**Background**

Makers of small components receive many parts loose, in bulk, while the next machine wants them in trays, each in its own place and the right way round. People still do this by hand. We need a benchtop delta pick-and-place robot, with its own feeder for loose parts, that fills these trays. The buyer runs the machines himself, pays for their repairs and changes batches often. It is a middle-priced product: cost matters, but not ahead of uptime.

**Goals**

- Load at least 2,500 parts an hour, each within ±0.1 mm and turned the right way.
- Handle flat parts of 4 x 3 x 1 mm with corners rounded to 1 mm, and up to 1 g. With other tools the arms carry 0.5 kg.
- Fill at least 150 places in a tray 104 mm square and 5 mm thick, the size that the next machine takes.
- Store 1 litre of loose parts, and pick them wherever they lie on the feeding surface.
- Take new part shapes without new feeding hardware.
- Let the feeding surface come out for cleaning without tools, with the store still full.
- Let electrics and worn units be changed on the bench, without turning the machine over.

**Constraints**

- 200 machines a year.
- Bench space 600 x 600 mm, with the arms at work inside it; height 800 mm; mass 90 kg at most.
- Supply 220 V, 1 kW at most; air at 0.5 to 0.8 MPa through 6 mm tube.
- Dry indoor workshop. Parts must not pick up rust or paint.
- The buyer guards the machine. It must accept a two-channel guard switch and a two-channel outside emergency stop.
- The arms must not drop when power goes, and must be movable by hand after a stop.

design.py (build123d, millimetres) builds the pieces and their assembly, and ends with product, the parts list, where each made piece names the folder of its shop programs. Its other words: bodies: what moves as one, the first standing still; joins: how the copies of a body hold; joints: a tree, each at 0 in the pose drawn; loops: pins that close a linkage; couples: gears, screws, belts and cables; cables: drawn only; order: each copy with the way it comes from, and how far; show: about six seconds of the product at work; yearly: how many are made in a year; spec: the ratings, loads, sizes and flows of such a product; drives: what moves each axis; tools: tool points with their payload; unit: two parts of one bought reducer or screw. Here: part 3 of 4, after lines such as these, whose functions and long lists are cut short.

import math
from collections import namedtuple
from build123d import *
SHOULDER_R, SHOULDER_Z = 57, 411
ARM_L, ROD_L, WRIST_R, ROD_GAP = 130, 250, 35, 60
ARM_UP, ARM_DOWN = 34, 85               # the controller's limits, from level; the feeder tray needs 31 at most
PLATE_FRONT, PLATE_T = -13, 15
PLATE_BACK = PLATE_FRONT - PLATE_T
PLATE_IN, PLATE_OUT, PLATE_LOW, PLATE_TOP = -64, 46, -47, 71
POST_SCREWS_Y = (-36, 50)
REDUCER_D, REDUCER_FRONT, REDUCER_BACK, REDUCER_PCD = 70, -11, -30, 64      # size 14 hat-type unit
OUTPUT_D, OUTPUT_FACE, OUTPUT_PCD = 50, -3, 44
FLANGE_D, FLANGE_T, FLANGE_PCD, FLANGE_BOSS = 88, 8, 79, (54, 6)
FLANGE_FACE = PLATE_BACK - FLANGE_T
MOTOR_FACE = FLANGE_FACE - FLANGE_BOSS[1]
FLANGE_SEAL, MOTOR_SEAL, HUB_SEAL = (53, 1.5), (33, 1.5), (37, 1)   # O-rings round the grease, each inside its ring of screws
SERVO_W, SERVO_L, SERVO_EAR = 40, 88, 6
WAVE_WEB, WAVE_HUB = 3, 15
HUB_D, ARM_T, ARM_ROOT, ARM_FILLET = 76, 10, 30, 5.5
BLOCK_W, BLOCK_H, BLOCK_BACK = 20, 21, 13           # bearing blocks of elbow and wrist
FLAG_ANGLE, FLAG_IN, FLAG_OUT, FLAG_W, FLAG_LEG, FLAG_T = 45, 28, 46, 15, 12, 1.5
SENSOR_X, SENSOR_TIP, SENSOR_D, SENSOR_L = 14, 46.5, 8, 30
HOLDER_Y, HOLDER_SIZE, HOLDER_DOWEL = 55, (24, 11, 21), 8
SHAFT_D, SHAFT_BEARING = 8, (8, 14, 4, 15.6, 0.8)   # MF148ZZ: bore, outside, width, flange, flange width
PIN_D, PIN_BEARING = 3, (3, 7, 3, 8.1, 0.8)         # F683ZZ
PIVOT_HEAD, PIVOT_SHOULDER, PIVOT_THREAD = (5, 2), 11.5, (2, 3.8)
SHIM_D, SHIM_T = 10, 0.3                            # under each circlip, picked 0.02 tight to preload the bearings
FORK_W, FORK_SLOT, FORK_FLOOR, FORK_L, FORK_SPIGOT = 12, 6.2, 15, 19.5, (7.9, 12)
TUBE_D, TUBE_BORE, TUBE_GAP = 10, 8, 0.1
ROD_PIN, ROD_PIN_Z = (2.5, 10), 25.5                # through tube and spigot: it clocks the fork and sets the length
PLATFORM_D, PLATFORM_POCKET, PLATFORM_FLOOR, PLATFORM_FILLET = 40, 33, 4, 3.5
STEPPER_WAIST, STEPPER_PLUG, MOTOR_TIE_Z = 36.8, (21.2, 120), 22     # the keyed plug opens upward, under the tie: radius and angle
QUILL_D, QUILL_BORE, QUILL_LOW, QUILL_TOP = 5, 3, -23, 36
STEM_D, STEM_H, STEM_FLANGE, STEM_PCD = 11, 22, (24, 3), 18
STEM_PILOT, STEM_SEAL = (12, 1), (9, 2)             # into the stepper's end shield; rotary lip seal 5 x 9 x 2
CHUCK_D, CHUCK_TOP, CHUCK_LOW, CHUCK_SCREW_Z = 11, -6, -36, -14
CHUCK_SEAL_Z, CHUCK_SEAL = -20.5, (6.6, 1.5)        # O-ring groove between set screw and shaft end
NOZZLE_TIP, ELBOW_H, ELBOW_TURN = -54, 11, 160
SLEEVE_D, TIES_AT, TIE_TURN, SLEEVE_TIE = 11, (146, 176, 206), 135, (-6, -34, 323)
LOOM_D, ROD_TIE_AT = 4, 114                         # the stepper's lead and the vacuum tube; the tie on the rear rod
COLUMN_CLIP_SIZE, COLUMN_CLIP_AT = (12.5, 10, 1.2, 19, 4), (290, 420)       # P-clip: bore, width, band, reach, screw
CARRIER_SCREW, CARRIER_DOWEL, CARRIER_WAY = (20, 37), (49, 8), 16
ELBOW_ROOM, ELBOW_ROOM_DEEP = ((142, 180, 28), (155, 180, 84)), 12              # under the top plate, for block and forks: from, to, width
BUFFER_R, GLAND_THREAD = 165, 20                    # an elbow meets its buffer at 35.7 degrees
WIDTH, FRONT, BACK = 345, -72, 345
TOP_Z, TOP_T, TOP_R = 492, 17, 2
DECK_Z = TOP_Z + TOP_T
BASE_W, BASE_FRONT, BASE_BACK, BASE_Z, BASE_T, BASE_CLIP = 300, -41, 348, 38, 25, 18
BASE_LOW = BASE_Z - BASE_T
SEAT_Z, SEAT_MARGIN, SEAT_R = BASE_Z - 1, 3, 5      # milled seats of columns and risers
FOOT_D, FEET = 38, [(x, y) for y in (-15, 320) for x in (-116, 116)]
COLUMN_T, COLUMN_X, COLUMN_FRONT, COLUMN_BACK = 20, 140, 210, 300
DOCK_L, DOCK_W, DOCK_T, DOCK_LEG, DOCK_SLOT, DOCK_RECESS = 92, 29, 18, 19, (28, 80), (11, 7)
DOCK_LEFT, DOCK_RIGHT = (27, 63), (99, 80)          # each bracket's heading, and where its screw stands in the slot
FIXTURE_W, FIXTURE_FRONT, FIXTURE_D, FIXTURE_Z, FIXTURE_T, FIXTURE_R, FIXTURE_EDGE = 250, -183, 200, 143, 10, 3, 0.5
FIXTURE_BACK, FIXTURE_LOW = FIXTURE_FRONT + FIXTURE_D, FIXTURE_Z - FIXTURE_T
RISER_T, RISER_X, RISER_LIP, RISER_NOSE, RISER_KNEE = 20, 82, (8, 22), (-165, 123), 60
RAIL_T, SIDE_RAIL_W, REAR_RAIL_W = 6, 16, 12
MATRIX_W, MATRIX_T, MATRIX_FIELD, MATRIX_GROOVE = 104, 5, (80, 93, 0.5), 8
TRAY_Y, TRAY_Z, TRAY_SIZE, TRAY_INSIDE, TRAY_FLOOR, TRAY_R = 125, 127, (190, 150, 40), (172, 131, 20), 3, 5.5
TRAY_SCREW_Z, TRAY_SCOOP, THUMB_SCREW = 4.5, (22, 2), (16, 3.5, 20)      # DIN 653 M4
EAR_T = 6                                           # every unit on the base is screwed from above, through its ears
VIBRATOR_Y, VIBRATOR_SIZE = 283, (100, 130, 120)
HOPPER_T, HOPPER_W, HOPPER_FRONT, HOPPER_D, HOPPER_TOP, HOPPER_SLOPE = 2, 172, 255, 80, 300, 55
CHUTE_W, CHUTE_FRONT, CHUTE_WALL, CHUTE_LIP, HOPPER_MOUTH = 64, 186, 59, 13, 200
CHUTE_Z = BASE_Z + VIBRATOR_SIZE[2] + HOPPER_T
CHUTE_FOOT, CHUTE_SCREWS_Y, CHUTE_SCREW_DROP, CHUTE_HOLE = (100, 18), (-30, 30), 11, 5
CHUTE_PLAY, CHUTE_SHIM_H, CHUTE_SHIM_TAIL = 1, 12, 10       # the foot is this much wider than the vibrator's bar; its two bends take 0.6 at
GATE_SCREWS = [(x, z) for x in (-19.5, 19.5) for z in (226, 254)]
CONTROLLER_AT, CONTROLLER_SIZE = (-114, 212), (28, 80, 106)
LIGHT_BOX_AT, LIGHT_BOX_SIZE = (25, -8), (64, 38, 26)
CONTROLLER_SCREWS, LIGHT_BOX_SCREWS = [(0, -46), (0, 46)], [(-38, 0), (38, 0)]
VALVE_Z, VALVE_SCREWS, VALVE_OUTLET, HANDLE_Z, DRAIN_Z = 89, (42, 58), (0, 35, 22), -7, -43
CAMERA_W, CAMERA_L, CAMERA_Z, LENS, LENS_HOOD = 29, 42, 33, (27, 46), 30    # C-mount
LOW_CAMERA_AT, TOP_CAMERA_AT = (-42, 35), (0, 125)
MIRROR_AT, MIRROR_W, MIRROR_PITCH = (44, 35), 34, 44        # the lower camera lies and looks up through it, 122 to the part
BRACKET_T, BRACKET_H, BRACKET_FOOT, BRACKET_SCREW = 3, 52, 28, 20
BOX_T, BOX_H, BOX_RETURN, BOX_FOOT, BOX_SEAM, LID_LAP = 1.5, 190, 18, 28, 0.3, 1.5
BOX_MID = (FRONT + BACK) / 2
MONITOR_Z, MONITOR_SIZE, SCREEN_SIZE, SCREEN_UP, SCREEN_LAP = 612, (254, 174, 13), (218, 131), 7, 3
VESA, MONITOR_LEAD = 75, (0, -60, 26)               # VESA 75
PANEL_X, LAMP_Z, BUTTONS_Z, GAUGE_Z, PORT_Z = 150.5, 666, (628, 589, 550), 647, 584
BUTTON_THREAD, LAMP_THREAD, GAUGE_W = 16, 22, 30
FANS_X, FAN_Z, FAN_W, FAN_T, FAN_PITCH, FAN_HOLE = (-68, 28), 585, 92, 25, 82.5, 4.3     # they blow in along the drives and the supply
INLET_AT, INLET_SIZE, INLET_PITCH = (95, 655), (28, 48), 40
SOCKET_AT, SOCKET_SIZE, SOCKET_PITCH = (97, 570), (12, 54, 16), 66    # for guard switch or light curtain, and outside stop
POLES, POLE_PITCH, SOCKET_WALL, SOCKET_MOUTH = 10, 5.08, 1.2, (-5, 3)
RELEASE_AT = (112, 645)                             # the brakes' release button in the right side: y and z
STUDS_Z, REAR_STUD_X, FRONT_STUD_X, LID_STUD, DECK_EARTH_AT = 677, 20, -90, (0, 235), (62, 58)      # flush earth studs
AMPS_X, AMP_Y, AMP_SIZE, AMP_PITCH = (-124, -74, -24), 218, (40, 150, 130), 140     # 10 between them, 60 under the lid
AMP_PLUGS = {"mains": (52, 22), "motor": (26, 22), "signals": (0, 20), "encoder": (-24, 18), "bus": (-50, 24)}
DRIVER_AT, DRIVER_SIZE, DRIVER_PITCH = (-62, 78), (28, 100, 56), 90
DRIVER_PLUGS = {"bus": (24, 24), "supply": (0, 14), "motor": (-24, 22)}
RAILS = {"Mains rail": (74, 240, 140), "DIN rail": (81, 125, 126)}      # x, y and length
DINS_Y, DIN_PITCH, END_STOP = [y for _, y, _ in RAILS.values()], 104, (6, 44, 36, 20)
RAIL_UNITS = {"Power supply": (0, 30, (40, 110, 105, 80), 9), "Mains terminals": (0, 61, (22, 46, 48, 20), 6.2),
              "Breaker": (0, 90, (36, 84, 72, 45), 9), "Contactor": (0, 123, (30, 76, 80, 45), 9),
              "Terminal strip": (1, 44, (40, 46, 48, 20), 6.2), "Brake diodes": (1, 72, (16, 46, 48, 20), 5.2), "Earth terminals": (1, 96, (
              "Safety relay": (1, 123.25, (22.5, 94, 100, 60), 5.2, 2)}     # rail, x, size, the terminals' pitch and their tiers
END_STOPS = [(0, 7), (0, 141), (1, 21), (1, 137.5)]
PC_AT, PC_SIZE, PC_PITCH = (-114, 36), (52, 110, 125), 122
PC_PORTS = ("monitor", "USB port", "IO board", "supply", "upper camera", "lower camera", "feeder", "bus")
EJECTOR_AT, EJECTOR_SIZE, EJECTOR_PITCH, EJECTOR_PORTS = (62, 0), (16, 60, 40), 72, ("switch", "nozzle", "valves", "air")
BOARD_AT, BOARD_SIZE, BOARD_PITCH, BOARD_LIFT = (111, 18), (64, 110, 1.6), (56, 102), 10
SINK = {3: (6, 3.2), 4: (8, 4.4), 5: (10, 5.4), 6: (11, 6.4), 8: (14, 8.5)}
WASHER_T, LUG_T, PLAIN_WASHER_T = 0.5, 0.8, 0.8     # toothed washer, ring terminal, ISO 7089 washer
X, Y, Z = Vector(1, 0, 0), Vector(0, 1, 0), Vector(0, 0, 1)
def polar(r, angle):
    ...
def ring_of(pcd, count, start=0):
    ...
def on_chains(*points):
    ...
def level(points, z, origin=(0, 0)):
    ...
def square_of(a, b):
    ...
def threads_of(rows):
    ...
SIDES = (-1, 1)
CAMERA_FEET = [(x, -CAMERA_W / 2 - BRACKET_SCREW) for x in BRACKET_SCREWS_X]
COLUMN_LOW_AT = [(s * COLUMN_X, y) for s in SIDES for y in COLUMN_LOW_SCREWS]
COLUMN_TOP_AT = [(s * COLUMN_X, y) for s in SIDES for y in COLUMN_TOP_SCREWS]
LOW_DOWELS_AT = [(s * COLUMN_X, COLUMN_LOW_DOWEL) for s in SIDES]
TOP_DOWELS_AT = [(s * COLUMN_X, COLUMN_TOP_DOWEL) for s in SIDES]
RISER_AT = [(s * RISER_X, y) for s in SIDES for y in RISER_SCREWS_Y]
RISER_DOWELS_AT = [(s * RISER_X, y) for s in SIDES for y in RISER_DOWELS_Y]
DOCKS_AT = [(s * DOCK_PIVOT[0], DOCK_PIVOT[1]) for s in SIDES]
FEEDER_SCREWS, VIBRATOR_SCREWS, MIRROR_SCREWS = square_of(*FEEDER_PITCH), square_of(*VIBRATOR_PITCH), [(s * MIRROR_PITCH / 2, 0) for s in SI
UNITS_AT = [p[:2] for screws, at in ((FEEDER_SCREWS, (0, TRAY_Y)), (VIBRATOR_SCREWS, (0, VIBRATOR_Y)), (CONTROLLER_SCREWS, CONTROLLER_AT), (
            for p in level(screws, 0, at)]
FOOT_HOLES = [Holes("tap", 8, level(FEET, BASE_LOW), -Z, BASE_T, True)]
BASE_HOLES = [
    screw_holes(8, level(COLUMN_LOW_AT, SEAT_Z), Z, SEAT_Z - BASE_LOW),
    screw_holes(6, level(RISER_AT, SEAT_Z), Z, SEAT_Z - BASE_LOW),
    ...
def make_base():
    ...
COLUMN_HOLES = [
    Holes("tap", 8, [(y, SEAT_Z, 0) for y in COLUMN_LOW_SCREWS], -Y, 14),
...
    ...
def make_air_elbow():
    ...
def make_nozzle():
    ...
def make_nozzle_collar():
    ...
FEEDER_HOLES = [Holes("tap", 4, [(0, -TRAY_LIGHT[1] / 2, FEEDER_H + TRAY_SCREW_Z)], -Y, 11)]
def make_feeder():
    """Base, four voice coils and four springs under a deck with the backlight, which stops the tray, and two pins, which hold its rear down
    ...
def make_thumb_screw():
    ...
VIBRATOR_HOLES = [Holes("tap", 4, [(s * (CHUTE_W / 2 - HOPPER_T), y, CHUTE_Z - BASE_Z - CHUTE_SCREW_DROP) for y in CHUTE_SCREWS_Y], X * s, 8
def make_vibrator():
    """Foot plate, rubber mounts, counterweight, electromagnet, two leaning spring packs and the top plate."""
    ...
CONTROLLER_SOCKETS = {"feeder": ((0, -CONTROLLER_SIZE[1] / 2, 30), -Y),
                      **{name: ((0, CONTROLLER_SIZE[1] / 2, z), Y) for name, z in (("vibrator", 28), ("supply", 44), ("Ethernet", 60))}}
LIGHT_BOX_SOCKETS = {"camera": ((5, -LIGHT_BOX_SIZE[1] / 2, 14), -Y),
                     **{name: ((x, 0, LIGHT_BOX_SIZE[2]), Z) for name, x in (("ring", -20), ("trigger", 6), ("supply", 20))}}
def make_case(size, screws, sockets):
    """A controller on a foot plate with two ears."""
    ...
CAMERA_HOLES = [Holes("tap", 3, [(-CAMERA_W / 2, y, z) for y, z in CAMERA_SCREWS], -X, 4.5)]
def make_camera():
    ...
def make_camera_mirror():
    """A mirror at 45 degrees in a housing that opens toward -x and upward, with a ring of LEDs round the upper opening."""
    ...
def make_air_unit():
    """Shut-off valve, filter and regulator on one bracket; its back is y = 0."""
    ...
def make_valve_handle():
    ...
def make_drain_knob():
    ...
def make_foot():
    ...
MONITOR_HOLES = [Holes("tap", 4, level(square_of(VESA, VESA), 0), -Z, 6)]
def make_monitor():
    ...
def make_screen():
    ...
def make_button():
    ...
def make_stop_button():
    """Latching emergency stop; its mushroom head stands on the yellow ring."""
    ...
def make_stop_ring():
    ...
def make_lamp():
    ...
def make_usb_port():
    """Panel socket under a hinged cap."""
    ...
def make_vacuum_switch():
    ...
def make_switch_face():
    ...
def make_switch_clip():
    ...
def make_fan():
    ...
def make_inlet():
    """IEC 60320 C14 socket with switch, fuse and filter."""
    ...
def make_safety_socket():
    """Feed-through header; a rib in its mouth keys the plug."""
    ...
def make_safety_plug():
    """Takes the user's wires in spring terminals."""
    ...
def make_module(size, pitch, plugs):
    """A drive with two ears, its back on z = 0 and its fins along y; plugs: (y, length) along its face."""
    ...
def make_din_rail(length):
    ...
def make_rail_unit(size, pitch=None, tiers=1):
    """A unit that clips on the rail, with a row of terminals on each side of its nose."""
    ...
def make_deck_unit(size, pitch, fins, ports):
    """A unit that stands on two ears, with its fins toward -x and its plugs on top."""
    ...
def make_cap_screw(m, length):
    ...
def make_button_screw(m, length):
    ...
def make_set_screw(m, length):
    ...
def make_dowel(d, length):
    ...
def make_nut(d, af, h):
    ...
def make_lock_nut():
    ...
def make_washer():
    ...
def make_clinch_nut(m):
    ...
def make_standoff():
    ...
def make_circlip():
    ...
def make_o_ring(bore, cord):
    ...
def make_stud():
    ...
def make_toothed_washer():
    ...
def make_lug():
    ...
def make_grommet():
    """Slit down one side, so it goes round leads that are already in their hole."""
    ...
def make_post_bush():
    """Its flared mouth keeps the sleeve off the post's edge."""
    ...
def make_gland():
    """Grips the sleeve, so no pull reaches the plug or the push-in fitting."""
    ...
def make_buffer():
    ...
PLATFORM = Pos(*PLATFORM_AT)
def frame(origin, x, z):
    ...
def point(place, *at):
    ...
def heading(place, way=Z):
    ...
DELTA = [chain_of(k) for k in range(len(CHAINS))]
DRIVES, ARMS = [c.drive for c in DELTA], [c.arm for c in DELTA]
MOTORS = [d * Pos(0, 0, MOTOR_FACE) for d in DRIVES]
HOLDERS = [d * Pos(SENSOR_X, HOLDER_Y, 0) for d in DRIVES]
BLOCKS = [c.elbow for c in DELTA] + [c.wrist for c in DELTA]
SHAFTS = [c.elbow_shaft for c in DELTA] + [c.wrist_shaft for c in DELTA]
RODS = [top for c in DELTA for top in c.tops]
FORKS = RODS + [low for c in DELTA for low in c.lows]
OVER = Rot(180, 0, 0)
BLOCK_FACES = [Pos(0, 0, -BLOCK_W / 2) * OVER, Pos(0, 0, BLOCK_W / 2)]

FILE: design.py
FORK_FACES = [Pos(s * FORK_W / 2, 0, 0) * Rot(0, s * 90, 0) for s in SIDES]
TIED_ROD = RODS[1] * Rot(0, 0, TIE_TURN)
STEM = PLATFORM * Pos(0, 0, STEM_Z)
ELBOW = STEM * Pos(0, 0, STEM_H) * Rot(0, 0, ELBOW_TURN)
AIR_UNIT = Pos(-COLUMN_X, COLUMN_BACK, VALVE_Z)
COLUMN_FACES = [frame((s * (COLUMN_X - COLUMN_T / 2), *COLUMN_CLIP_AT), Y, X * -s) for s in SIDES]
COLUMN_CLIPS = [face * Pos(0, 0, 2 * COLUMN_CLIP_SIZE[2]) * OVER for face in COLUMN_FACES]
SLEEVE_TIE_WAY = Vector(-0.3, -0.9, -0.2)
CAMERA_STANDS = [Pos(*at, z) * Rot(0, 0, 90) for at, z in ((LOW_CAMERA_AT, BASE_Z), (TOP_CAMERA_AT, DECK_Z))]
CAMERAS = [CAMERA_STANDS[0] * Pos(0, 0, CAMERA_Z) * Rot(90, 0, 0), CAMERA_STANDS[1] * Pos(0, 0, CAMERA_Z) * OVER]
FEEDER, VIBRATOR = Pos(0, TRAY_Y, BASE_Z), Pos(0, VIBRATOR_Y, BASE_Z)
CONTROLLER, LIGHT_BOX, MIRROR = (Pos(*at, BASE_Z) for at in (CONTROLLER_AT, LIGHT_BOX_AT, MIRROR_AT))


def facing(x, y, z):
    """A place whose z points at the operator."""
    return frame((x, y, z), X, -Y)


def rearward(x, y, z):
    return frame((x, y, z), -X, Y)


def lying(x):
    return frame((x, 0, 0), Y, X)

# A stud in the rear, front, left and right panels and in the lid; a sixth lug is screwed to the top plate. Each takes one lead, and its x points along it.
STUDS = [frame((REAR_STUD_X, BACK, STUDS_Z), X, -Y), frame((FRONT_STUD_X, FRONT, STUDS_Z), X, Y),
         *[frame((s * WIDTH / 2, BOX_MID, STUDS_Z), Y * s, X * -s) for s in SIDES], frame((*LID_STUD, LID_Z + BOX_T), X, -Z)]
EARTHS = [*[s * Pos(0, 0, BOX_T) for s in STUDS], frame((*DECK_EARTH_AT, DECK_Z), Y, Z)]
SAFETY_SOCKET, RELEASE = rearward(SOCKET_AT[0], BACK, SOCKET_AT[1]), frame((WIDTH / 2, *RELEASE_AT), Y, X)


def on_rail(rail, x):
    return Pos(x, DINS_Y[rail], DECK_Z)


def rail_unit(name):
    rail, x, *shape = RAIL_UNITS[name]
    return on_rail(rail, x) * make_rail_unit(*shape)


def rail_of(name):
    x, y, length = RAILS[name]
    return Pos(x, y, DECK_Z) * make_din_rail(length)


def seats(points, place=Location(), way=Z):
    return [place * Plane(p, z_dir=way).location for p in points]


def dock(pivot, setting):
    return Pos(*pivot) * Rot(0, 0, setting[0]) * Pos(-setting[1], 0, 0)


if __name__ == "__main__":
    column, plate, flange, arm, flag, holder = make_column(), make_drive_plate(), make_motor_flange(), make_upper_arm(), make_home_flag(), make_sensor_holder()
    shaft, fork, rod, tie, bracket, hopper_side = make_cross_shaft(), make_fork(), make_rod(), make_cable_tie(), make_dock_bracket(), make_hopper_side()
    motor, rotor, key, switch = make_servo_motor(), make_servo_rotor(), make_key(), make_home_switch()
    flexspline, spline, wave, seal = make_flexspline(), make_circular_spline(), make_wave_generator(), make_o_ring(*FLANGE_SEAL)
    shaft_outer, shaft_inner, pin_outer, pin_inner = make_outer_ring(SHAFT_BEARING), make_inner_ring(SHAFT_BEARING), make_outer_ring(PIN_BEARING), make_inner_ring(PIN_BEARING)
    fan, camera_bracket, camera, foot, button = make_fan(), make_camera_bracket(), make_camera(), make_foot(), make_button()
    amplifier, end_stop, standoff = make_module(AMP_SIZE, AMP_PITCH, AMP_PLUGS), make_rail_unit(END_STOP), make_standoff()
    circlip, clinch_nut, sheet_nut, button_nut, lamp_nut = make_circlip(), make_clinch_nut(3), make_clinch_nut(4), make_nut(BUTTON_THREAD, 19, 3), make_nut(LAMP_THREAD, 26, 5)
    column_clip, inlet_nut, sensor_screw, grommet = make_clip(*COLUMN_CLIP_SIZE), make_nut(3, 5.5, 2.4), make_set_screw(4, 4), make_grommet()
    cap = {size: make_cap_screw(*size) for size in [(2, 5), (2.5, 6), (3, 6), (3, 8), (3, 10), (3, 12), (3, 25), (4, 6), (4, 8), (4, 10), (4, 12), (4, 16), (5, 16), (6, 16), (6, 20), (6, 35), (8, 20), (8, 35)]}
    dome = {size: make_button_screw(*size) for size in [(3, 5), (3, 6), (3, 8), (4, 6), (4, 8), (4, 10), (4, 35)]}
    dowel = {size: make_dowel(*size) for size in [ROD_PIN, (3, 10), (4, 16), (6, 20)]}
    pivot_screw, pivot_nut, buffer = make_pivot_screw(), make_nut(2, 4, 1.6), make_buffer()
    shim, motor_seal, hub_seal = make_shim(SHAFT_D, SHIM_D, SHIM_T), make_o_ring(*MOTOR_SEAL), make_o_ring(*HUB_SEAL)
    stud, earth_washer, lug, earth_nut = make_stud(), make_toothed_washer(), make_lug(), make_nut(4, 7, 3.2)
    fan_washer, fan_nut = make_washer(), make_lock_nut()
    assembly = Compound(children=[
        Location() * make_base(),  # Base-1
        *[Pos(x, y, 0) * foot for x, y in FEET],  # Foot
        *[lying(s * COLUMN_X) * column for s in SIDES],  # Column
        *[p * cap[8, 35] for p in seats(level(COLUMN_LOW_AT, BASE_LOW), way=-Z)],  # Column screw
        *[p * dowel[6, 20] for p in seats(level(LOW_DOWELS_AT, SEAT_Z - 10) + level(TOP_DOWELS_AT + CARRIER_DOWELS_AT, TOP_Z - 10))],  # Frame dowel
        Location() * make_top_plate(),  # Top plate-1
        *[p * cap[8, 20] for p in seats(level(COLUMN_TOP_AT, DECK_Z - SINK[8][1]))],  # Top plate screw
        *[Pos(*polar(BUFFER_R, a), TOP_Z + ELBOW_ROOM_DEEP) * buffer for a in COVERED_CHAINS],  # Elbow buffer
        *[c * column_clip for c in COLUMN_CLIPS],  # Column clip
        *[c * OVER * dome[4, 8] for c in COLUMN_CLIPS],  # Column clip screw
        *[dock(*d) * bracket for d in zip(DOCKS_AT, (DOCK_LEFT, DOCK_RIGHT))],  # Dock bracket
        *[p * cap[6, 20] for p in seats(level(DOCKS_AT, BASE_Z + DOCK_T - DOCK_RECESS[1]))],  # Dock screw

        Location() * make_carrier(),  # Carrier-1
        *[p * cap[6, 20] for p in seats(level(on_chains(CARRIER_SCREW), DECK_Z - SINK[6][1]))],  # Carrier screw
        Pos(0, 0, SHOULDER_Z) * make_post(),  # Post-1
        Pos(0, 0, SHOULDER_Z + PLATE_LOW) * OVER * make_post_bush(),  # Post bush-1
        *[d * plate for d in DRIVES],  # Drive plate
        *[p * cap[5, 16] for p in seats(level(PLATE_SCREWS_AT, TOP_Z - SINK[5][1]))],  # Drive plate screw
        *[p * dowel[4, 16] for p in seats(level(PLATE_DOWELS_AT, CARRIER_Z - 8))],  # Drive plate dowel
        *[p * cap[4, 10] for d in DRIVES for p in seats([(-SHOULDER_R, y, POST_SEAT) for y in POST_SCREWS_Y], d, -Z)],  # Post screw
        *[d * flange for d in DRIVES],  # Motor flange
        *[p * cap[3, 12] for d in DRIVES for p in seats(level(ring_of(FLANGE_PCD, 8), FLANGE_FACE + SINK[3][1]), d, -Z)],  # Flange screw
        *[d * in_groove(FLANGE_SEAL, REDUCER_BACK, -1) * seal for d in DRIVES],  # Flange seal
        *[d * in_groove(MOTOR_SEAL, MOTOR_FACE, 1) * motor_seal for d in DRIVES],  # Motor seal
        *[a * in_groove(HUB_SEAL, OUTPUT_FACE, 1) * hub_seal for a in ARMS],  # Hub seal
        *[d * flexspline for d in DRIVES],  # Flexspline
        *[a * spline for a in ARMS],  # Circular spline
        *[d * wave for d in DRIVES],  # Wave generator
        *[p * cap[3, 25] for d in DRIVES for p in seats(level(ring_of(REDUCER_PCD, 8), REDUCER_FRONT), d)],  # Reducer screw
        *[m * motor for m in MOTORS],  # Servo motor
        *[m * rotor for m in MOTORS],  # Servo rotor
        *[p * cap[2, 5] for m in MOTORS for row in SERVO_HOLES for p in seats(row.at, m, row.way)],  # Motor screw
        *[m * key for m in MOTORS],  # Key
        *[p * cap[4, 12] for m in MOTORS for p in seats(level(SERVO_SCREWS, -SERVO_EAR), m, -Z)],  # Servo screw
        *[d * Pos(0, 0, SHAFT_END + WAVE_WEB) * cap[3, 8] for d in DRIVES],  # Rotor screw
        *[h * holder for h in HOLDERS],  # Sensor holder
        *[h * Pos(0, 0, PLATE_BACK + SINK[4][1]) * OVER * cap[4, 16] for h in HOLDERS],  # Holder screw
        *[h * Pos(-HOLDER_DOWEL, 0, PLATE_FRONT - 5) * dowel[3, 10] for h in HOLDERS],  # Holder dowel
        *[d * Pos(SENSOR_X, SENSOR_TIP, 0) * Rot(-90, 0, 0) * switch for d in DRIVES],  # Home switch
        *[h * Pos(0, 0, SENSOR_D / 2 + 4) * sensor_screw for h in HOLDERS],  # Sensor screw

        *[a * arm for a in ARMS],  # Upper arm
        *[p * cap[3, 10] for a in ARMS for p in seats(level(HUB_SCREWS, ARM_T / 2 - SINK[3][1]), a)],  # Hub screw
        *[a * Rot(0, 0, FLAG_ANGLE) * Pos(0, 0, ARM_T / 2 + FLAG_T) * OVER * flag for a in ARMS],  # Home flag
        *[p * dome[3, 8] for a in ARMS for p in seats(level(FLAG_AT, ARM_T / 2 + FLAG_T), a)],  # Flag screw
        *[b * face * shaft_outer for b in BLOCKS for face in BLOCK_FACES],  # Shaft bearing
        *[b * face * shaft_inner for b in BLOCKS for face in BLOCK_FACES],  # Shaft bearing inner
        *[p * dome[3, 5] for b in BLOCKS for row in keeper_holes(0) for p in seats(row.at, b, row.way)],  # Keeper screw
        *[s * shaft for s in SHAFTS],  # Cross shaft
        *[b * face * shim for b in BLOCKS for face in BLOCK_FACES],  # Shaft shim
        *[b * face * Pos(0, 0, SHIM_T) * Rot(0, 0, 180) * circlip for b in BLOCKS for face in BLOCK_FACES],  # Circlip
        *[f * fork for f in FORKS],  # Fork
        *[f * face * pin_outer for f in FORKS for face in FORK_FACES],  # Fork bearing
        *[f * face * pin_inner for f in FORKS for face in FORK_FACES],  # Fork bearing inner
        *[f * FORK_FACES[1] * pivot_screw for f in FORKS],  # Pivot screw
        *[f * FORK_FACES[0] * pivot_nut for f in FORKS],  # Pivot nut
        *[r * rod for r in RODS],  # Rod
        *[f * Pos(-ROD_PIN[1] / 2, 0, ROD_PIN_Z) * Rot(0, 90, 0) * dowel[ROD_PIN] for f in FORKS],  # Rod pin
        *[TIED_ROD * Pos(0, 0, z) * tie for z in TIES_AT],  # Cable tie
        RODS[0] * Pos(0, 0, ROD_TIE_AT) * Rot(0, 0, 60) * make_ring_tie(TUBE_D),  # Rod tie-1
        frame(SLEEVE_TIE, Z.cross(SLEEVE_TIE_WAY), SLEEVE_TIE_WAY) * make_ring_tie(SLEEVE_D - SLEEVE_PINCH),  # Sleeve tie-1

        PLATFORM * make_platform(),  # Platform-1
        PLATFORM * make_stepper(),  # Stepper-1
        PLATFORM * make_stepper_rotor(),  # Stepper rotor-1
        PLATFORM * Pos(0, 0, MOTOR_TIE_Z) * Rot(0, 0, STEPPER_PLUG[1]) * make_motor_tie(),  # Motor tie-1
        *[p * cap[3, 8] for p in seats(level(STEPPER_SCREWS, STEPPER_Z - PLATFORM_FLOOR), PLATFORM, -Z)],  # Stepper screw
        STEM * make_air_stem(),  # Air stem-1
        STEM * Pos(0, 0, -STEM_PILOT[1]) * make_stem_seal(),  # Stem seal-1
        *[p * cap[2.5, 6] for p in seats(level(STEM_SCREWS, STEM_FLANGE[1]), STEM)],  # Stem screw
        ELBOW * make_air_elbow(),  # Air elbow-1
        PLATFORM * make_nozzle_holder(),  # Nozzle holder-1
        PLATFORM * Pos(0, 0, CHUCK_SEAL_Z + CHUCK_SEAL[1] / 2) * make_o_ring(QUILL_D, 1),  # Holder seal-1
        PLATFORM * Pos(0, 0.5 - QUILL_D / 2 - 3, CHUCK_SCREW_Z) * Rot(90, 0, 0) * make_set_screw(3, 3),  # Nozzle holder screw-1
        PLATFORM * make_nozzle(),  # Nozzle-1
        PLATFORM * make_nozzle_collar(),  # Nozzle collar-1

        lying(-RISER_X) * make_left_riser(),  # Left riser-1
        lying(RISER_X) * make_right_riser(),  # Right riser-1
        *[p * cap[6, 35] for p in seats(level(RISER_AT, BASE_LOW), way=-Z)],  # Riser screw
        *[p * dowel[4, 16] for p in seats(level(RISER_DOWELS_AT, SEAT_Z - 8))],  # Riser dowel
        Location() * make_fixture_plate(),  # Fixture plate-1
        *[p * cap[6, 16] for p in seats(level(FIXTURE_SCREWS_AT, FIXTURE_Z - SINK[6][1]))],  # Fixture screw
        *[p * dowel[4, 16] for p in seats(level(FIXTURE_DOWELS_AT, FIXTURE_LOW - 8))],  # Fixture dowel
        Location() * make_side_rail(),  # Side rail-1
        Location() * make_rear_rail(),  # Rear rail-1
        *[p * cap[3, 10] for p in seats(level(SIDE_RAIL_AT + REAR_RAIL_AT, RAIL_Z - SINK[3][1]))],  # Rail screw
        Pos(SIDE_RAIL_W + (MATRIX_W - FIXTURE_W) / 2, RAILS_MEET - MATRIX_W / 2, FIXTURE_Z) * make_matrix_tray(),  # Matrix tray-1

        FEEDER * make_feeder(),  # Feeder-1
        Pos(0, TRAY_Y, TRAY_Z) * make_feeder_tray(),  # Feeder tray-1
        facing(0, TRAY_Y - TRAY_SIZE[1] / 2 + TRAY_SCOOP[1], TRAY_Z + TRAY_SCREW_Z) * make_thumb_screw(),  # Tray screw-1
        VIBRATOR * make_vibrator(),  # Vibrator-1
        CONTROLLER * make_case(CONTROLLER_SIZE, CONTROLLER_SCREWS, CONTROLLER_SOCKETS),  # Feeder controller-1
        LIGHT_BOX * make_case(LIGHT_BOX_SIZE, LIGHT_BOX_SCREWS, LIGHT_BOX_SOCKETS),  # Light controller-1
        *[p * cap[5, 16] for p in seats(level(UNITS_AT, BASE_Z + EAR_T))],  # Unit screw
        Pos(CHUTE_PLAY / 2, VIBRATOR_Y, CHUTE_Z) * OVER * make_chute_foot(),  # Chute foot-1
        frame((CHUTE_W / 2 - HOPPER_T, VIBRATOR_Y, CHUTE_Z - CHUTE_SCREW_DROP), Y, X) * make_chute_shim(),  # Chute shim-1
        *[Plane(((CHUTE_PLAY + s * (CHUTE_W + CHUTE_PLAY)) / 2, VIBRATOR_Y + y, CHUTE_Z - CHUTE_SCREW_DROP), z_dir=X * s).location * cap[4, 8] for s in SIDES for y in CHUTE_SCREWS_Y],  # Chute screw
        Pos(0, CHUTE_FRONT, CHUTE_Z) * make_chute(),  # Chute-1
        facing(0, HOPPER_FRONT, 0) * make_hopper_front(),  # Hopper front-1
        facing(0, HOPPER_FRONT + HOPPER_D + HOPPER_T, 0) * make_hopper_back(),  # Hopper back-1
        *[frame((s * HOPPER_W / 2, HOPPER_FRONT + HOPPER_D / 2, HOPPER_TOP), -Z, X * -s) * hopper_side for s in SIDES],  # Hopper side
        facing(0, HOPPER_FRONT - HOPPER_T, 0) * make_gate(),  # Gate-1
        *[facing(x, HOPPER_FRONT - 2 * HOPPER_T, z) * cap[4, 6] for x, z in GATE_SCREWS],  # Gate screw
        *[rearward(x, HOPPER_FRONT, z) * sheet_nut for x, z in GATE_SCREWS],  # Gate nut
        AIR_UNIT * make_air_unit(),  # Air unit-1
        AIR_UNIT * make_valve_handle(),  # Valve handle-1
        AIR_UNIT * make_drain_knob(),  # Drain knob-1
        *[p * dome[4, 8] for p in seats([(0, 3, z) for z in VALVE_SCREWS], AIR_UNIT, Y)],  # Air unit screw
        *[c * frame((-CAMERA_W / 2, 0, 0), -Y, -X) * camera_bracket for c in CAMERA_STANDS],  # Camera bracket
        *[p * cap[4, 10] for at, z in ((LOW_CAMERA_AT, BASE_Z), (TOP_CAMERA_AT, DECK_Z)) for p in seats(level(CAMERA_FEET, z + BRACKET_T, at))],  # Bracket screw
        *[c * camera for c in CAMERAS],  # Camera
        *[p * cap[3, 6] for c in CAMERAS for p in seats(CAMERA_HOLES[0].at, c * Pos(-BRACKET_T, 0, 0), -X)],  # Camera screw
        MIRROR * make_camera_mirror(),  # Camera mirror-1
        *[p * cap[4, 10] for p in seats(level(MIRROR_SCREWS, BRACKET_T), MIRROR)],  # Mirror screw

        rearward(0, FRONT, DECK_Z) * make_front_panel(),  # Front panel-1
        facing(0, BACK, DECK_Z) * make_rear_panel(),  # Rear panel-1
        frame((WIDTH / 2, BOX_MID, DECK_Z), -Y, -X) * make_side_panel(),  # Side panel-1
        frame((-WIDTH / 2, BOX_MID, DECK_Z), Y, X) * make_left_panel(),  # Left panel-1
        *[p * dome[4, 8] for p in seats(level(PANEL_SCREWS_AT, DECK_Z + BOX_T))],  # Panel screw
        *[p * sheet_nut for p in seats(level(REAR_SCREWS_AT, DECK_Z + BOX_T))],  # Rear panel nut
        *[p * cap[4, 16] for p in seats(level(REAR_SCREWS_AT, TOP_Z + SINK[4][1]), way=-Z)],  # Rear panel screw
        *[p * clinch_nut for p in seats(level(LID_SCREWS_AT, LID_Z - BOX_T), way=-Z)],  # Clinch nut
        Pos(0, 0, LID_Z) * make_lid(),  # Lid-1
        *[p * dome[3, 6] for p in seats(level(LID_SCREWS_AT, LID_Z + BOX_T))],  # Lid screw
        facing(0, FRONT, MONITOR_Z) * make_monitor(),  # Monitor-1
        facing(0, FRONT, MONITOR_Z) * make_screen(),  # Screen-1
        *[rearward(x, FRONT + BOX_T, MONITOR_Z + z) * dome[4, 6] for x, z in square_of(VESA, VESA)],  # Monitor screw
        *[facing(PANEL_X, FRONT, z) * button for z in BUTTONS_Z[:2]],  # Button
        facing(PANEL_X, FRONT, BUTTONS_Z[2]) * make_stop_button(),  # Stop button-1
        facing(PANEL_X, FRONT, BUTTONS_Z[2]) * make_stop_ring(),  # Stop ring-1
        RELEASE * button,  # Release button-1
        *[p * button_nut for p in (*[rearward(PANEL_X, FRONT + BOX_T, z) for z in BUTTONS_Z], RELEASE * Pos(0, 0, -BOX_T) * OVER)],  # Button nut
        facing(PANEL_X, FRONT, LAMP_Z) * make_lamp(),  # Lamp-1
        facing(-PANEL_X, FRONT, PORT_Z) * make_usb_port(),  # USB port-1
        *[rearward(x, FRONT + BOX_T, z) * lamp_nut for x, z in ((PANEL_X, LAMP_Z), (-PANEL_X, PORT_Z))],  # Ring nut
        facing(-PANEL_X, FRONT, GAUGE_Z) * make_vacuum_switch(),  # Vacuum switch-1
        facing(-PANEL_X, FRONT, GAUGE_Z) * make_switch_face(),  # Switch face-1
        facing(-PANEL_X, FRONT, GAUGE_Z) * make_switch_clip(),  # Switch clip-1
        *[facing(x, BACK - BOX_T, FAN_Z) * fan for x in FANS_X],  # Fan
        *[rearward(x, BACK, z) * dome[4, 35] for x, z in FAN_SCREWS_AT],  # Fan screw
        *[facing(x, BACK - BOX_T - FAN_T, z) * fan_washer for x, z in FAN_SCREWS_AT],  # Fan washer
        *[facing(x, BACK - BOX_T - FAN_T - PLAIN_WASHER_T, z) * fan_nut for x, z in FAN_SCREWS_AT],  # Fan nut
        rearward(INLET_AT[0], BACK, INLET_AT[1]) * make_inlet(),  # Mains inlet-1
        *[rearward(x, BACK + 3, z) * dome[3, 8] for x, z in INLET_SCREWS_AT],  # Inlet screw
        *[facing(x, BACK - BOX_T, z) * Rot(0, 0, 30) * inlet_nut for x, z in INLET_SCREWS_AT],  # Inlet nut
        SAFETY_SOCKET * make_safety_socket(),  # Safety socket-1
        SAFETY_SOCKET * make_safety_plug(),  # Safety plug-1
        *[rearward(x, BACK + SOCKET_MOUTH[1], z) * dome[3, 8] for x, z in SOCKET_SCREWS_AT],  # Socket screw
        *[facing(x, BACK - BOX_T, z) * inlet_nut for x, z in SOCKET_SCREWS_AT],  # Socket nut
        *[s * stud for s in STUDS],  # Earth stud
        *[e * earth_washer for e in EARTHS],  # Earth washer
        *[e * Pos(0, 0, WASHER_T) * lug for e in EARTHS],  # Earth lug
        *[e * Pos(0, 0, WASHER_T + LUG_T) * earth_nut for e in EARTHS[:-1]],  # Earth nut
        EARTHS[-1] * Pos(0, 0, WASHER_T + LUG_T) * dome[4, 10],  # Earth screw-1
        *[p * grommet for p in seats(level(LEAD_HOLES_AT, DECK_Z))],  # Lead grommet

        Pos(0, 0, DECK_Z) * make_gland(),  # Gland-1
        *[Pos(x, AMP_Y, DECK_Z) * amplifier for x in AMPS_X],  # Servo drive
        Pos(*DRIVER_AT, DECK_Z) * make_module(DRIVER_SIZE, DRIVER_PITCH, DRIVER_PLUGS),  # Stepper driver-1
        *[p * cap[4, 12] for p in seats(level(GEAR_SCREWS_AT, DECK_Z + 4))],  # Drive screw
        rail_of("Mains rail"),  # Mains rail-1
        rail_of("DIN rail"),  # DIN rail-1
        *[p * dome[4, 8] for p in seats(level(DIN_SCREWS_AT, DECK_Z + 1))],  # DIN rail screw
        rail_unit("Power supply"),  # Power supply-1
        rail_unit("Mains terminals"),  # Mains terminals-1
        rail_unit("Breaker"),  # Breaker-1
        rail_unit("Contactor"),  # Contactor-1
        rail_unit("Terminal strip"),  # Terminal strip-1
        rail_unit("Brake diodes"),  # Brake diodes-1
        rail_unit("Earth terminals"),  # Earth terminals-1
        rail_unit("Safety relay"),  # Safety relay-1
        *[on_rail(*at) * end_stop for at in END_STOPS],  # End stop
        Pos(*PC_AT, DECK_Z) * make_deck_unit(PC_SIZE, PC_PITCH, 12, PC_PORTS),  # Computer-1
        Pos(*EJECTOR_AT, DECK_Z) * make_deck_unit(EJECTOR_SIZE, EJECTOR_PITCH, 0, EJECTOR_PORTS),  # Ejector-1
        *[p * cap[4, 12] for p in seats(level(DECK_SCREWS_AT, DECK_Z + 4))],  # Deck screw
        *[p * standoff for p in seats(level(square_of(*BOARD_PITCH), DECK_Z, BOARD_AT))],  # Standoff
        Pos(*BOARD_AT, DECK_Z + BOARD_LIFT) * make_io_board(),  # IO board-1
        *[p * cap[3, 6] for p in seats(level(square_of(*BOARD_PITCH), DECK_Z + BOARD_LIFT + BOARD_SIZE[2], BOARD_AT))],  # Board screw
    ])


# ======================================================================== product

def copies(name, count, group=0):
    """The names of one group of like copies."""
    return [f"{name}-{group * count + i + 1}" for i in range(count)]


def made(folder, material, finish, rows=()):
    return {"folder": folder, "material": material, "finish": finish, **({"threads": threads_of(rows)} if threads_of(rows) else {})}


def unit(name, finish, grams, material="steel", threads=()):
    return {"bought": name, "finish": finish, "grams": grams, "material": material, **({"threads": list(threads)} if threads else {})}


def thread(male, d, pitch, z0, z1):
    return [{"male": male, "d": d, "pitch": pitch, "from": [0, 0, z0], "to": [0, 0, z1]}]


def put(names, way, travel):
    return {"put": [names] if isinstance(names, str) else names, "from": list(way), "travel": travel}


def group(name, *steps):
    return {"group": name, "steps": [{"put": [steps[0]] if isinstance(steps[0], str) else steps[0]}, *steps[1:]]}


AL, STEEL, SHEET, STAINLESS = "aluminium 6061-T6", "mild steel S235", "steel DC01", "stainless steel 304"
ANODISED, BLACK, PAINT, PLASTIC = "#1d1f22 anodised", "#1d1f22 paint", "#24272b paint", "#18191b plastic"
GREEN_YELLOW, GREY_LEAD, BLUE_TUBE = "#4a9a35 plastic", "#7d8187 rubber", "#2f6fc0 plastic"
REDUCER = "strain wave reducer, size 14 hat unit, 50:1, with crossed-roller bearing and lip seal"
SERVO = "AC servo motor 40 mm, 220 V 100 W, 0.32 N m, 3000 rpm, oil seal, 24 V brake, 17-bit multi-turn absolute encoder"
STEPPER = "hollow-shaft stepper motor 38 x 19, 24 V 0.8 A, 0.06 N m"
NOZZLE, MONITOR = "vacuum nozzle 2 mm with sprung tip, collar and sealing washer, M5", "touch monitor 10.1 inch, 24 V 8 W, VESA 75"
GAUGE, AIR = "digital vacuum switch 30 x 30, 24 V", "filter regulator with shut-off valve, 0.8 MPa, 6 mm push-in"
INTERLOCK = f"pluggable feed-through terminal, {POLES} poles at {POLE_PITCH}, 12 A: header, and keyed plug with latches"
STOP_SWITCH = "emergency stop button 16 mm with yellow ring, latching, turned to release, 24 V 3 A, two positive-opening break contacts"
SHAFT_BALLS, PIN_BALLS = "flanged ball bearing MF148ZZ 8 x 14 x 4", "flanged ball bearing F683ZZ 3 x 7 x 3"

BRIGHT = ("Flag screw", "Keeper screw", "Reducer screw", "Sensor screw", "Fixture screw", "Dock screw", "Servo screw", "Motor screw", "Column clip screw", "Circlip")

PIECES = {
    "Base": made("base", STEEL, PAINT, FOOT_HOLES + BASE_HOLES),
    "Column": made("column", STEEL, PAINT, COLUMN_HOLES),
    "Top plate": made("top_plate", AL, ANODISED, TOP_HOLES),
    "Dock bracket": made("dock_bracket", AL, "aluminium"),
    "Carrier": made("carrier", AL, ANODISED, CARRIER_HOLES),
    "Post": made("post", AL, ANODISED, POST_HOLES),
    "Drive plate": made("drive_plate", AL, ANODISED, DRIVE_PLATE_HOLES),
    "Motor flange": made("motor_flange", AL, ANODISED, FLANGE_HOLES),
    "Sensor holder": made("sensor_holder", AL, ANODISED, HOLDER_HOLES),
    "Upper arm": made("upper_arm", "aluminium 7075-T6", ANODISED, ARM_HOLES),
    "Home flag": made("home_flag", SHEET, "zinc steel"),
    "Cross shaft": made("cross_shaft", "alloy steel 42CrMo4", "blackened steel"),
    "Fork": made("fork", "aluminium 7075-T6", ANODISED),
    "Platform": made("platform", "aluminium 7075-T6", ANODISED, PLATFORM_HOLES),
    "Air stem": made("air_stem", AL, ANODISED, [STEM_THREAD]),
    "Nozzle holder": made("nozzle_holder", "brass C360", "brass", [CHUCK_THREAD, *CHUCK_HOLES]),
    "Left riser": made("left_riser", AL, ANODISED, riser_holes(-1)),
    "Right riser": made("right_riser", AL, ANODISED, riser_holes(1)),
    "Fixture plate": made("fixture_plate", AL, ANODISED, FIXTURE_HOLES),
    "Side rail": made("side_rail", AL, ANODISED),
    "Rear rail": made("rear_rail", AL, ANODISED),
    "Matrix tray": made("matrix_tray", AL, "aluminium"),
    "Feeder tray": made("feeder_tray", "acetal (POM)", "#eef0e8 plastic"),
    "Chute": made("chute", STAINLESS, "stainless steel"),
    "Chute foot": made("chute_foot", STAINLESS, "stainless steel"),
    "Chute shim": made("chute_shim", STAINLESS, "stainless steel"),
    "Hopper front": made("hopper_front", STAINLESS, "stainless steel"),
    "Hopper back": made("hopper_back", STAINLESS, "stainless steel"),
    "Hopper side": made("hopper_side", STAINLESS, "stainless steel"),
    "Gate": made("gate", STAINLESS, "stainless steel"),
    "Camera bracket": made("camera_bracket", SHEET, PAINT),
    "Front panel": made("front_panel", SHEET, PAINT),
    "Rear panel": made("rear_panel", SHEET, PAINT),
    "Side panel": made("side_panel", SHEET, PAINT),
    "Left panel": made("left_panel", SHEET, PAINT),
    "Lid": made("lid", SHEET, PAINT),
    "IO board": made("io_board", "FR4", "green plastic"),

    "Servo motor": unit(SERVO, BLACK, 520, threads=threads_of(SERVO_HOLES)),
    "Servo rotor": unit(SERVO, "steel", 120, threads=threads_of(SERVO_SHAFT_HOLES)),
    "Key": unit("parallel key DIN 6885 B 3 x 3 x 12", "steel", 0.8),
    "Flexspline": unit(REDUCER, "blackened steel", 250),
    "Circular spline": unit(REDUCER, "blackened steel", 140, threads=threads_of(OUTPUT_HOLES)),
    "Wave generator": unit(REDUCER, "steel", 45),
    "Home switch": unit("inductive proximity switch, 8 mm smooth barrel, 3 mm range, 24 V", PLASTIC, 12),
    "Shaft bearing": unit(SHAFT_BALLS, "steel", 1.5),
    "Shaft bearing inner": unit(SHAFT_BALLS, "steel", 0.7),
    "Fork bearing": unit(PIN_BALLS, "steel", 0.4),
    "Fork bearing inner": unit(PIN_BALLS, "steel", 0.15),
    "Pivot screw": unit("socket shoulder screw 3 x 11.5, M2", "stainless steel", 1, threads=thread(True, 2, 0.4, -PIVOT_SHOULDER, -PIVOT_SHOULDER - PIVOT_THREAD[1])),
    "Shaft shim": unit("shim ring 8 x 10 x 0.3, from a set in steps of 0.02", "steel", 0.07),
    "Rod": unit(f"carbon fibre tube 10 x 8, cut to {ROD_L - 2 * TUBE_FROM:g} and cross-drilled {ROD_PIN[0]} at both ends", "#101112 plastic", 9.3, "carbon fibre"),
    "Cable tie": unit("cable tie 2.5 mm", PLASTIC, 0.3, "PA6"),
    "Sleeve tie": unit("cable tie 2.5 mm", PLASTIC, 0.2, "PA6"),
    "Rod tie": unit("cable tie 2.5 mm", PLASTIC, 0.2, "PA6"),
    "Motor tie": unit("cable tie 2.5 mm", PLASTIC, 0.4, "PA6"),
    "Column clip": unit("nylon P-clip 12.5 mm, M4", PLASTIC, 1.2, "PA6"),
    "Stem seal": unit("rotary lip seal 5 x 9 x 2 without spring, FKM, greased", "black rubber", 0.2, "rubber FKM"),
    "Stepper": unit(STEPPER, BLACK, 70, threads=threads_of(STEPPER_HOLES)),
    "Stepper rotor": unit(STEPPER, "steel", 15),
    "Air elbow": unit("push-in elbow M5 for 4 mm tube", "#ecebdf plastic", 4, "PBT", thread(True, 5, 0.8, 0, -4)),
    "Nozzle": unit(NOZZLE, "steel", 3, threads=thread(True, 5, 0.8, CHUCK_LOW, CHUCK_LOW + 5)),
    "Nozzle collar": unit(NOZZLE, "#46c846 plastic", 0.5, "PC"),
    "Foot": unit("rubber machine foot 38 x 13 with M8 stud", "black rubber", 35, threads=thread(True, 8, 1.25, BASE_LOW, BASE_LOW + 11)),
    "Feeder": unit("flexible feeder, four voice coils and backlight, 24 V 60 W", BLACK, 4800, threads=threads_of(FEEDER_HOLES)),
    "Vibrator": unit("electromagnetic linear vibrator 24 V 15 W", BLACK, 4200, threads=threads_of(VIBRATOR_HOLES)),
    "Tray screw": unit("knurled thumb screw DIN 653 M4 x 20", "blackened steel", 7, threads=thread(True, 4, 0.7, 0, -THUMB_SCREW[2])),
    "Feeder controller": unit("feeder, backlight and hopper controller 24 V 4 A, Ethernet", PAINT, 450),
    "Light controller": unit("strobe controller 24 V 1 A, with trigger input and output", BLACK, 160),
    "Camera": unit("machine vision camera 29 mm with 12 mm C-mount lens, USB 3 and trigger plugs", BLACK, 150, "aluminium", threads_of(CAMERA_HOLES)),
    "Camera mirror": unit("45 degree camera mirror with LED ring light 24 V 5 W", BLACK, 90, "aluminium"),
    "Air unit": unit(AIR, BLACK, 170, "aluminium"),
    "Valve handle": unit(AIR, "#f2b81c plastic", 5, "PA6"),
    "Drain knob": unit(AIR, "#f2b81c plastic", 1, "PA6"),
    "Monitor": unit(MONITOR, "#1c1e21 plastic", 650, "ABS", threads_of(MONITOR_HOLES)),
    "Screen": unit(MONITOR, "#bfd3d6 plastic", 90, "glass"),
    "Button": unit("stainless push button 16 mm, 24 V 3 A, two contacts", "stainless steel", 18, threads=thread(True, BUTTON_THREAD, 1, 0, -16)),
    "Release button": unit("stainless push button 16 mm, 24 V 3 A, momentary make contact", "stainless steel", 18, threads=thread(True, BUTTON_THREAD, 1, 0, -16)),
    "Stop button": unit(STOP_SWITCH, "#c9211e plastic", 22, "PA6", thread(True, BUTTON_THREAD, 1, 0, -16)),
    "Stop ring": unit(STOP_SWITCH, "#f2b81c plastic", 2, "PA6"),
    "Button nut": unit("panel nut M16 x 1", "steel", 2, threads=thread(False, BUTTON_THREAD, 1, 0, 3)),
    "Lamp": unit("LED signal lamp 22 mm, green, 24 V 20 mA", "#b8ffbe plastic", 20, "PC", thread(True, LAMP_THREAD, 1.5, 0, -16)),
    "USB port": unit("USB panel socket 22 mm with cap", PLASTIC, 25, "PA6", thread(True, LAMP_THREAD, 1.5, 0, -16)),
    "Ring nut": unit("panel nut M22 x 1.5", PLASTIC, 2, "PA6", thread(False, LAMP_THREAD, 1.5, 0, 5)),
    "Vacuum switch": unit(GAUGE, "#e4e4de plastic", 40, "PBT"),
    "Switch face": unit(GAUGE, "#3d5568 plastic", 2, "PC"),
    "Switch clip": unit("panel mounting clip for a 30 mm pressure switch", PLASTIC, 4, "acetal (POM)"),
    "Fan": unit("fan 92 x 25, 24 V 2 W, 70 m3/h", PLASTIC, 95, "PBT"),
    "Mains inlet": unit("IEC C14 inlet 250 V 6 A with switch, fuse and filter", PLASTIC, 90, "PA6"),
    "Safety socket": unit(INTERLOCK, "#3f9a55 plastic", 12, "PA6"),
    "Safety plug": unit(INTERLOCK, "#3f9a55 plastic", 15, "PA6"),
    "Gland": unit("cable gland M20 x 1.5, for 7 to 13 mm", PLASTIC, 10, "PA6", thread(True, GLAND_THREAD, 1.5, 0, -9)),
    "Servo drive": unit("EtherCAT servo drive 220 V 100 W, 1.6 A, 5.8 A peak, with control supply, STO and brake output", "#55595e plastic", 780, "PC"),
    "Stepper driver": unit("EtherCAT stepper driver 24 V 2 A, with its own logic supply", PLASTIC, 150, "aluminium"),
    **{name: unit(f"mounting rail EN 60715 TH35-7.5 x {length}", "zinc steel", round(length / 3)) for name, (_, _, length) in RAILS.items()},
    "Power supply": unit("rail power supply 230 V to 24 V 10 A with rail clip", "aluminium", 700, "aluminium"),
    "Breaker": unit("circuit breaker 2-pole 230 V C6 with rail clip", "#e4e4de plastic", 220, "PA6"),
    "Contactor": unit("safety contactor 230 V 9 A, coil 24 V, with mirror contact and rail clip", "#8b8f93 plastic", 260, "PA6"),
    "Mains terminals": unit("three double-deck terminal blocks 2.5 mm2, 500 V, one deck bridged for L and one for N, with two end plates and rail clip", "#8b8f93 plastic", 50, "PA6"),
    "Terminal strip": unit("fused 24 V distribution block, twelve ways, each with 24 V, switched 24 V and 0 V, with rail clip", "#2f6fc0 plastic", 130, "PA6"),
    "Brake diodes": unit("three double-deck diode terminal blocks, each with two 1 A diodes on a common cathode, with rail clip", "#8b8f93 plastic", 40, "PA6"),
    "Earth terminals": unit("earth terminal blocks 2.5 mm2, twelve points, with rail clip", GREEN_YELLOW, 70, "PA6"),
    "Safety relay": unit("two-channel safety relay 24 V for contacts and light curtains, with monitored reset, three 6 A safety contacts, a signal contact and rail clip", "#f2b81c plastic", 190, "PA6"),
    "End stop": unit("end stop for terminal blocks, with rail clip", "#8b8f93 plastic", 6, "PA6"),
    "Computer": unit("fanless vision and motion computer 24 V 45 W", "aluminium", 1100, "aluminium"),
    "Ejector": unit("vacuum ejector with filter, solenoid and blow-off valves 24 V 1 W", "#8b8f93 plastic", 90, "PBT"),
    "Standoff": unit("hexagon standoff M3 x 10, male and female", "brass", 2, "brass", thread(True, 3, 0.5, 0, -6) + thread(False, 3, 0.5, BOARD_LIFT, BOARD_LIFT - 7)),
    "Earth washer": unit("toothed lock washer DIN 6797 A 4.3, through the paint", "zinc steel", 0.1),
    "Earth lug": unit("ring terminal M4 for 1.5 mm2", "brass", 0.8, "copper"),
    "Post bush": unit("flared rubber cable bush for a 14 mm hole", "black rubber", 1, "rubber"),
    "Lead grommet": unit("split rubber cable grommet for a 25 mm hole", "black rubber", 2, "rubber"),
    "Hub screw": {"bought": "ISO4762 M3x10", "finish": "zinc steel"},       # grade 10.9: the eight hold over four times the peak torque
    "Gate screw": {"bought": "ISO4762 M4x6", "finish": "stainless steel"},
    "Gate nut": {"bought": "CLINCH M4", "finish": "stainless steel", "material": "hardened stainless steel"},       # the age-hardened kind that is sold for 304 sheet
    "Holder screw": {"bought": "ISO4762 M4x16", "finish": "blackened steel"},
    "Post screw": {"bought": "ISO4762 M4x10", "finish": "blackened steel"},
    "Rod pin": {"bought": "ISO2338 2.5x10", "finish": "blackened steel"},
    **{name: {"bought": size, **({"finish": "stainless steel"} if name in BRIGHT else {})} for size, names in {
        "ISO4762 M2x5": ["Motor screw"], "ISO4762 M2.5x6": ["Stem screw"], "ISO4762 M3x6": ["Camera screw", "Board screw"], "ISO4762 M3x8": ["Rotor screw", "Stepper screw"],
        "ISO4762 M3x10": ["Rail screw"], "ISO4762 M3x12": ["Flange screw"], "ISO4762 M3x25": ["Reducer screw"],
        "ISO4762 M4x8": ["Chute screw"], "ISO4762 M4x10": ["Bracket screw", "Mirror screw"], "ISO4762 M4x12": ["Servo screw", "Drive screw", "Deck screw"],
        "ISO4762 M4x16": ["Rear panel screw"], "ISO4762 M5x16": ["Drive plate screw", "Unit screw"],
        "ISO4762 M6x16": ["Fixture screw"], "ISO4762 M6x20": ["Dock screw", "Carrier screw"], "ISO4762 M6x35": ["Riser screw"],
        "ISO4762 M8x20": ["Top plate screw"], "ISO4762 M8x35": ["Column screw"],
        "ISO7380 M3x5": ["Keeper screw"], "ISO7380 M3x6": ["Lid screw"], "ISO7380 M3x8": ["Flag screw", "Inlet screw", "Socket screw"],
        "ISO7380 M4x6": ["Monitor screw"], "ISO7380 M4x8": ["Panel screw", "DIN rail screw", "Air unit screw", "Column clip screw"],
        "ISO7380 M4x10": ["Earth screw"], "ISO7380 M4x35": ["Fan screw"], "ISO7089 M4": ["Fan washer"], "ISO10511 M4": ["Fan nut"],
        "ISO4026 M3x3": ["Nozzle holder screw"], "ISO4026 M4x4": ["Sensor screw"], "ISO4032 M2": ["Pivot nut"], "ISO4032 M3": ["Inlet nut", "Socket nut"], "ISO4032 M4": ["Earth nut"],
        "STUD M4x10": ["Earth stud"], "CLINCH M3": ["Clinch nut"], "CLINCH M4": ["Rear panel nut"], "DIN6799 6": ["Circlip"], "FOOT 10x3": ["Elbow buffer"],
        "ISO2338 3x10": ["Holder dowel"], "ISO2338 4x16": ["Drive plate dowel", "Fixture dowel", "Riser dowel"], "ISO2338 6x20": ["Frame dowel"],
        "ORING 53x1.5": ["Flange seal"], "ORING 33x1.5": ["Motor seal"], "ORING 37x1": ["Hub seal"], "ORING 5x1": ["Holder seal"]}.items() for name in names}}

# Blocks and shafts count 0 to 2 at the elbows and 3 to 5 at the wrists; shaft b carries forks 2b and 2b + 1.
# Tray and hopper shake by tenths of a millimetre, and gate and dock brackets are set in their slots; all stand fast in the frame
BODIES, JOINTS, LOOPS, JOINS = {"frame": ["Base-1"]}, [], [], []
SIDE_PANELS = ("Left panel-1", "Side panel-1")
ON_RAILS = [[f"End stop-{2 * k + 1}", *[f"{name}-1" for name, (rail, *_) in RAIL_UNITS.items() if rail == k], f"End stop-{2 * k + 2}"] for k in range(len(DINS_Y))]


def hinge(name, on, moves, place, way=Z, **more):
    JOINTS.append({"name": name, "type": "hinge", "on": on, "moves": moves, "at": point(place), "axis": heading(place, way), **more})


def block_parts(b):
    return copies("Shaft bearing", 2, b) + copies("Keeper screw", 4, b)


def shaft_parts(b):
    return [f"Cross shaft-{b + 1}", *copies("Shaft bearing inner", 2, b), *copies("Fork bearing inner", 4, b),
            *[c for name in ("Shaft shim", "Circlip", "Pivot screw", "Pivot nut") for c in copies(name, 2, b)]]


BODIES["platform"] = ["Platform-1", "Stepper-1", *copies("Stepper screw", 3), "Air stem-1", "Stem seal-1", *copies("Stem screw", 2), "Air elbow-1",
                      "Motor tie-1", *[c for b in (3, 4, 5) for c in block_parts(b)]]
BODIES["nozzle"] = ["Nozzle holder-1", "Stepper rotor-1", "Holder seal-1", "Nozzle holder screw-1", "Nozzle-1", "Nozzle collar-1"]
for k, chain in enumerate(DELTA):
    n = k + 1
    BODIES[f"arm {n}"] = [f"Upper arm-{n}", f"Circular spline-{n}", f"Home flag-{n}", f"Hub seal-{n}", *copies("Hub screw", 8, k), *copies("Flag screw", 2, k), *block_parts(k)]
    BODIES[f"rotor {n}"] = [f"Servo rotor-{n}", f"Wave generator-{n}", f"Key-{n}", f"Rotor screw-{n}"]
    BODIES[f"elbow shaft {n}"], BODIES[f"wrist shaft {n}"] = shaft_parts(k), shaft_parts(k + 3)
    # Each range is the shoulder's own; the controller also keeps the three together inside the work space
    hinge(f"shoulder {n}", "frame", f"arm {n}", chain.drive, range=[-ARM_DOWN - chain.angle, ARM_UP - chain.angle])
    hinge(f"motor {n}", "frame", f"rotor {n}", chain.drive)
    # Elbows, pivots and wrists only follow, so they list no range; a pivot swings 49 degrees before its rod meets a block, and the feeder tray needs 46
    hinge(f"elbow {n}", f"arm {n}", f"elbow shaft {n}", chain.elbow)
    for i, side in enumerate("ab"):
        r = 2 * k + i
        BODIES[f"rod {n}{side}"] = [f"Rod-{r + 1}", *[f"{name}-{f}" for name in ("Fork", "Rod pin") for f in (r + 1, r + 7)], *copies("Fork bearing", 2, r), *copies("Fork bearing", 2, r + 6)]
        hinge(f"upper pivot {n}{side}", f"elbow shaft {n}", f"rod {n}{side}", chain.tops[i], X)
        JOINS += [join for f in (r + 1, r + 7) for join in ([f"Fork-{f}", f"Rod-{r + 1}", "glue"], [f"Rod pin-{f}", f"Fork-{f}", "press"])]
    hinge(f"lower pivot {n}", f"rod {n}a", f"wrist shaft {n}", chain.lows[0], X)
    LOOPS.append({"between": [f"rod {n}b", f"wrist shaft {n}"], "at": point(chain.lows[1]), "axis": heading(chain.lows[1], X)})
    if k:
        LOOPS += [{"between": [f"wrist shaft {n}", "platform"], "at": point(chain.wrist, 0, 0, s * (BLOCK_W - SHAFT_BEARING[2]) / 2), "axis": heading(chain.wrist)} for s in SIDES]
    JOINS += [[c, f"Drive plate-{n}", "press"] for c in (*copies("Drive plate dowel", 2, k), f"Holder dowel-{n}")]
hinge("wrist 1", "wrist shaft 1", "platform", DELTA[0].wrist)
hinge("nozzle turn", "platform", "nozzle", PLATFORM, range=[-180, 180])
BODIES["rod 1a"] += ["Rod tie-1"]
BODIES["rod 1b"] += copies("Cable tie", len(TIES_AT))
for f in range(len(FORKS)):
    JOINS += [[c, f"Fork-{f + 1}", "glue"] for c in copies("Fork bearing", 2, f)]       # retaining compound
for b, housing in enumerate(copies("Upper arm", 3) + ["Platform-1"] * 3):              # the same, on both rings of the elbows' and wrists' bearings
    JOINS += [[c, housing, "glue"] for c in copies("Shaft bearing", 2, b)]
    JOINS += [[c, f"Cross shaft-{b + 1}", "glue"] for c in copies("Shaft bearing inner", 2, b)]
JOINS += [
    *[[c, "Base-1", "press"] for c in copies("Frame dowel", 2) + copies("Riser dowel", 4)], *[[f"Frame dowel-{2 + n}", f"Column-{n}", "press"] for n in (1, 2)],
    *[[c, "Carrier-1", "press"] for c in copies("Frame dowel", 2, 2)], ["Fixture dowel-1", "Left riser-1", "press"], ["Fixture dowel-2", "Right riser-1", "press"],
    *[[c, "Rod-2", "tie"] for c in copies("Cable tie", len(TIES_AT))], ["Rod tie-1", "Rod-1", "tie"], ["Motor tie-1", "Stepper-1", "tie"], ["Matrix tray-1", "Fixture plate-1", "rests"],
    # The hopper is TIG welded.
    *[[c, "Chute-1", "weld"] for c in ("Chute foot-1", "Hopper front-1", "Hopper back-1")],
    *[[c, wall, "weld"] for c in copies("Hopper side", 2) for wall in ("Hopper front-1", "Hopper back-1", "Chute-1")],
    *[[c, panel, "press"] for i, panel in enumerate(("Front panel-1", "Rear panel-1", *SIDE_PANELS)) for c in copies("Clinch nut", 2, i)],
    *[[c, panel, "press"] for c, panel in zip(copies("Earth stud", 5), ("Rear panel-1", "Front panel-1", *SIDE_PANELS, "Lid-1"))],
    *[[c, "Rear panel-1", "press"] for c in copies("Rear panel nut", 3)], *[[c, "Hopper front-1", "press"] for c in copies("Gate nut", 4)],
    # Grommets, bush and seal are rubber, drawn a little larger than their holes; the buffers are self-adhesive.
    *[[c, "Top plate-1", "press"] for c in copies("Lead grommet", len(LEAD_HOLES_AT))], ["Post bush-1", "Post-1", "press"], ["Stem seal-1", "Air stem-1", "press"],
    *[[c, "Top plate-1", "glue"] for c in copies("Elbow buffer", 2)],
    ["Switch clip-1", "Vacuum switch-1", "clamp"], *[[c, f"{rail}-1", "clamp"] for rail, row in zip(RAILS, ON_RAILS) for c in row]]


def shaft_steps(b):
    """Bearings, keeper screws and shaft of one block, with retaining compound; shims and circlips go on last, and it cures preloaded, with the shaft level."""
    ways = [heading(BLOCKS[b], Z * s) for s in SIDES]
    return [*[put([f"Shaft bearing-{2 * b + i + 1}", f"Shaft bearing inner-{2 * b + i + 1}"], ways[i], 8) for i in (0, 1)],
            *[put(copies("Keeper screw", 2, 2 * b + i), ways[i], 8) for i in (0, 1)], put(f"Cross shaft-{b + 1}", ways[1], 50),
            *[put(f"Shaft shim-{2 * b + i + 1}", ways[i], 26) for i in (0, 1)], put(copies("Circlip", 2, b), heading(BLOCKS[b], X), 16)]


def drive_steps(k):
    n, out, back = k + 1, heading(DRIVES[k]), heading(DRIVES[k], -Z)
    return [group(f"gearhead {n}", f"Motor flange-{n}", put(f"Flange seal-{n}", out, 10), put([f"Flexspline-{n}", f"Circular spline-{n}", f"Wave generator-{n}"], out, 20),
                  put(copies("Reducer screw", 8, k), out, 35)),
            group(f"servo {n}", [f"Servo motor-{n}", f"Servo rotor-{n}"], put(f"Key-{n}", heading(DRIVES[k], Y), 10),
                  put(copies("Motor screw", 2, 2 * k), back, 8), put(copies("Motor screw", 2, 2 * k + 1), heading(DRIVES[k], Y), 8)),
            group(f"upper arm {n}", f"Upper arm-{n}", *shaft_steps(k), put(f"Hub seal-{n}", back, 10), put(f"Home flag-{n}", out, 15), put(copies("Flag screw", 2, k), out, 12)),
            group(f"drive {n}", f"Drive plate-{n}", put(copies("Drive plate dowel", 2, k), Z, 15), put(f"Holder dowel-{n}", out, 12), put(f"Sensor holder-{n}", out, 12),
                  put(f"Holder screw-{n}", back, 25), put(f"Home switch-{n}", Z, 25), put(f"Sensor screw-{n}", out, 10),
                  put(f"@gearhead {n}", back, 35), put(copies("Flange screw", 8, k), back, 20),
                  put(f"Motor seal-{n}", back, 10), put(f"@servo {n}", back, 35), put(copies("Servo screw", 2, k), back, 95),
                  put(f"Rotor screw-{n}", out, 20), put(f"@upper arm {n}", out, 25), put(copies("Hub screw", 8, k), out, 15))]
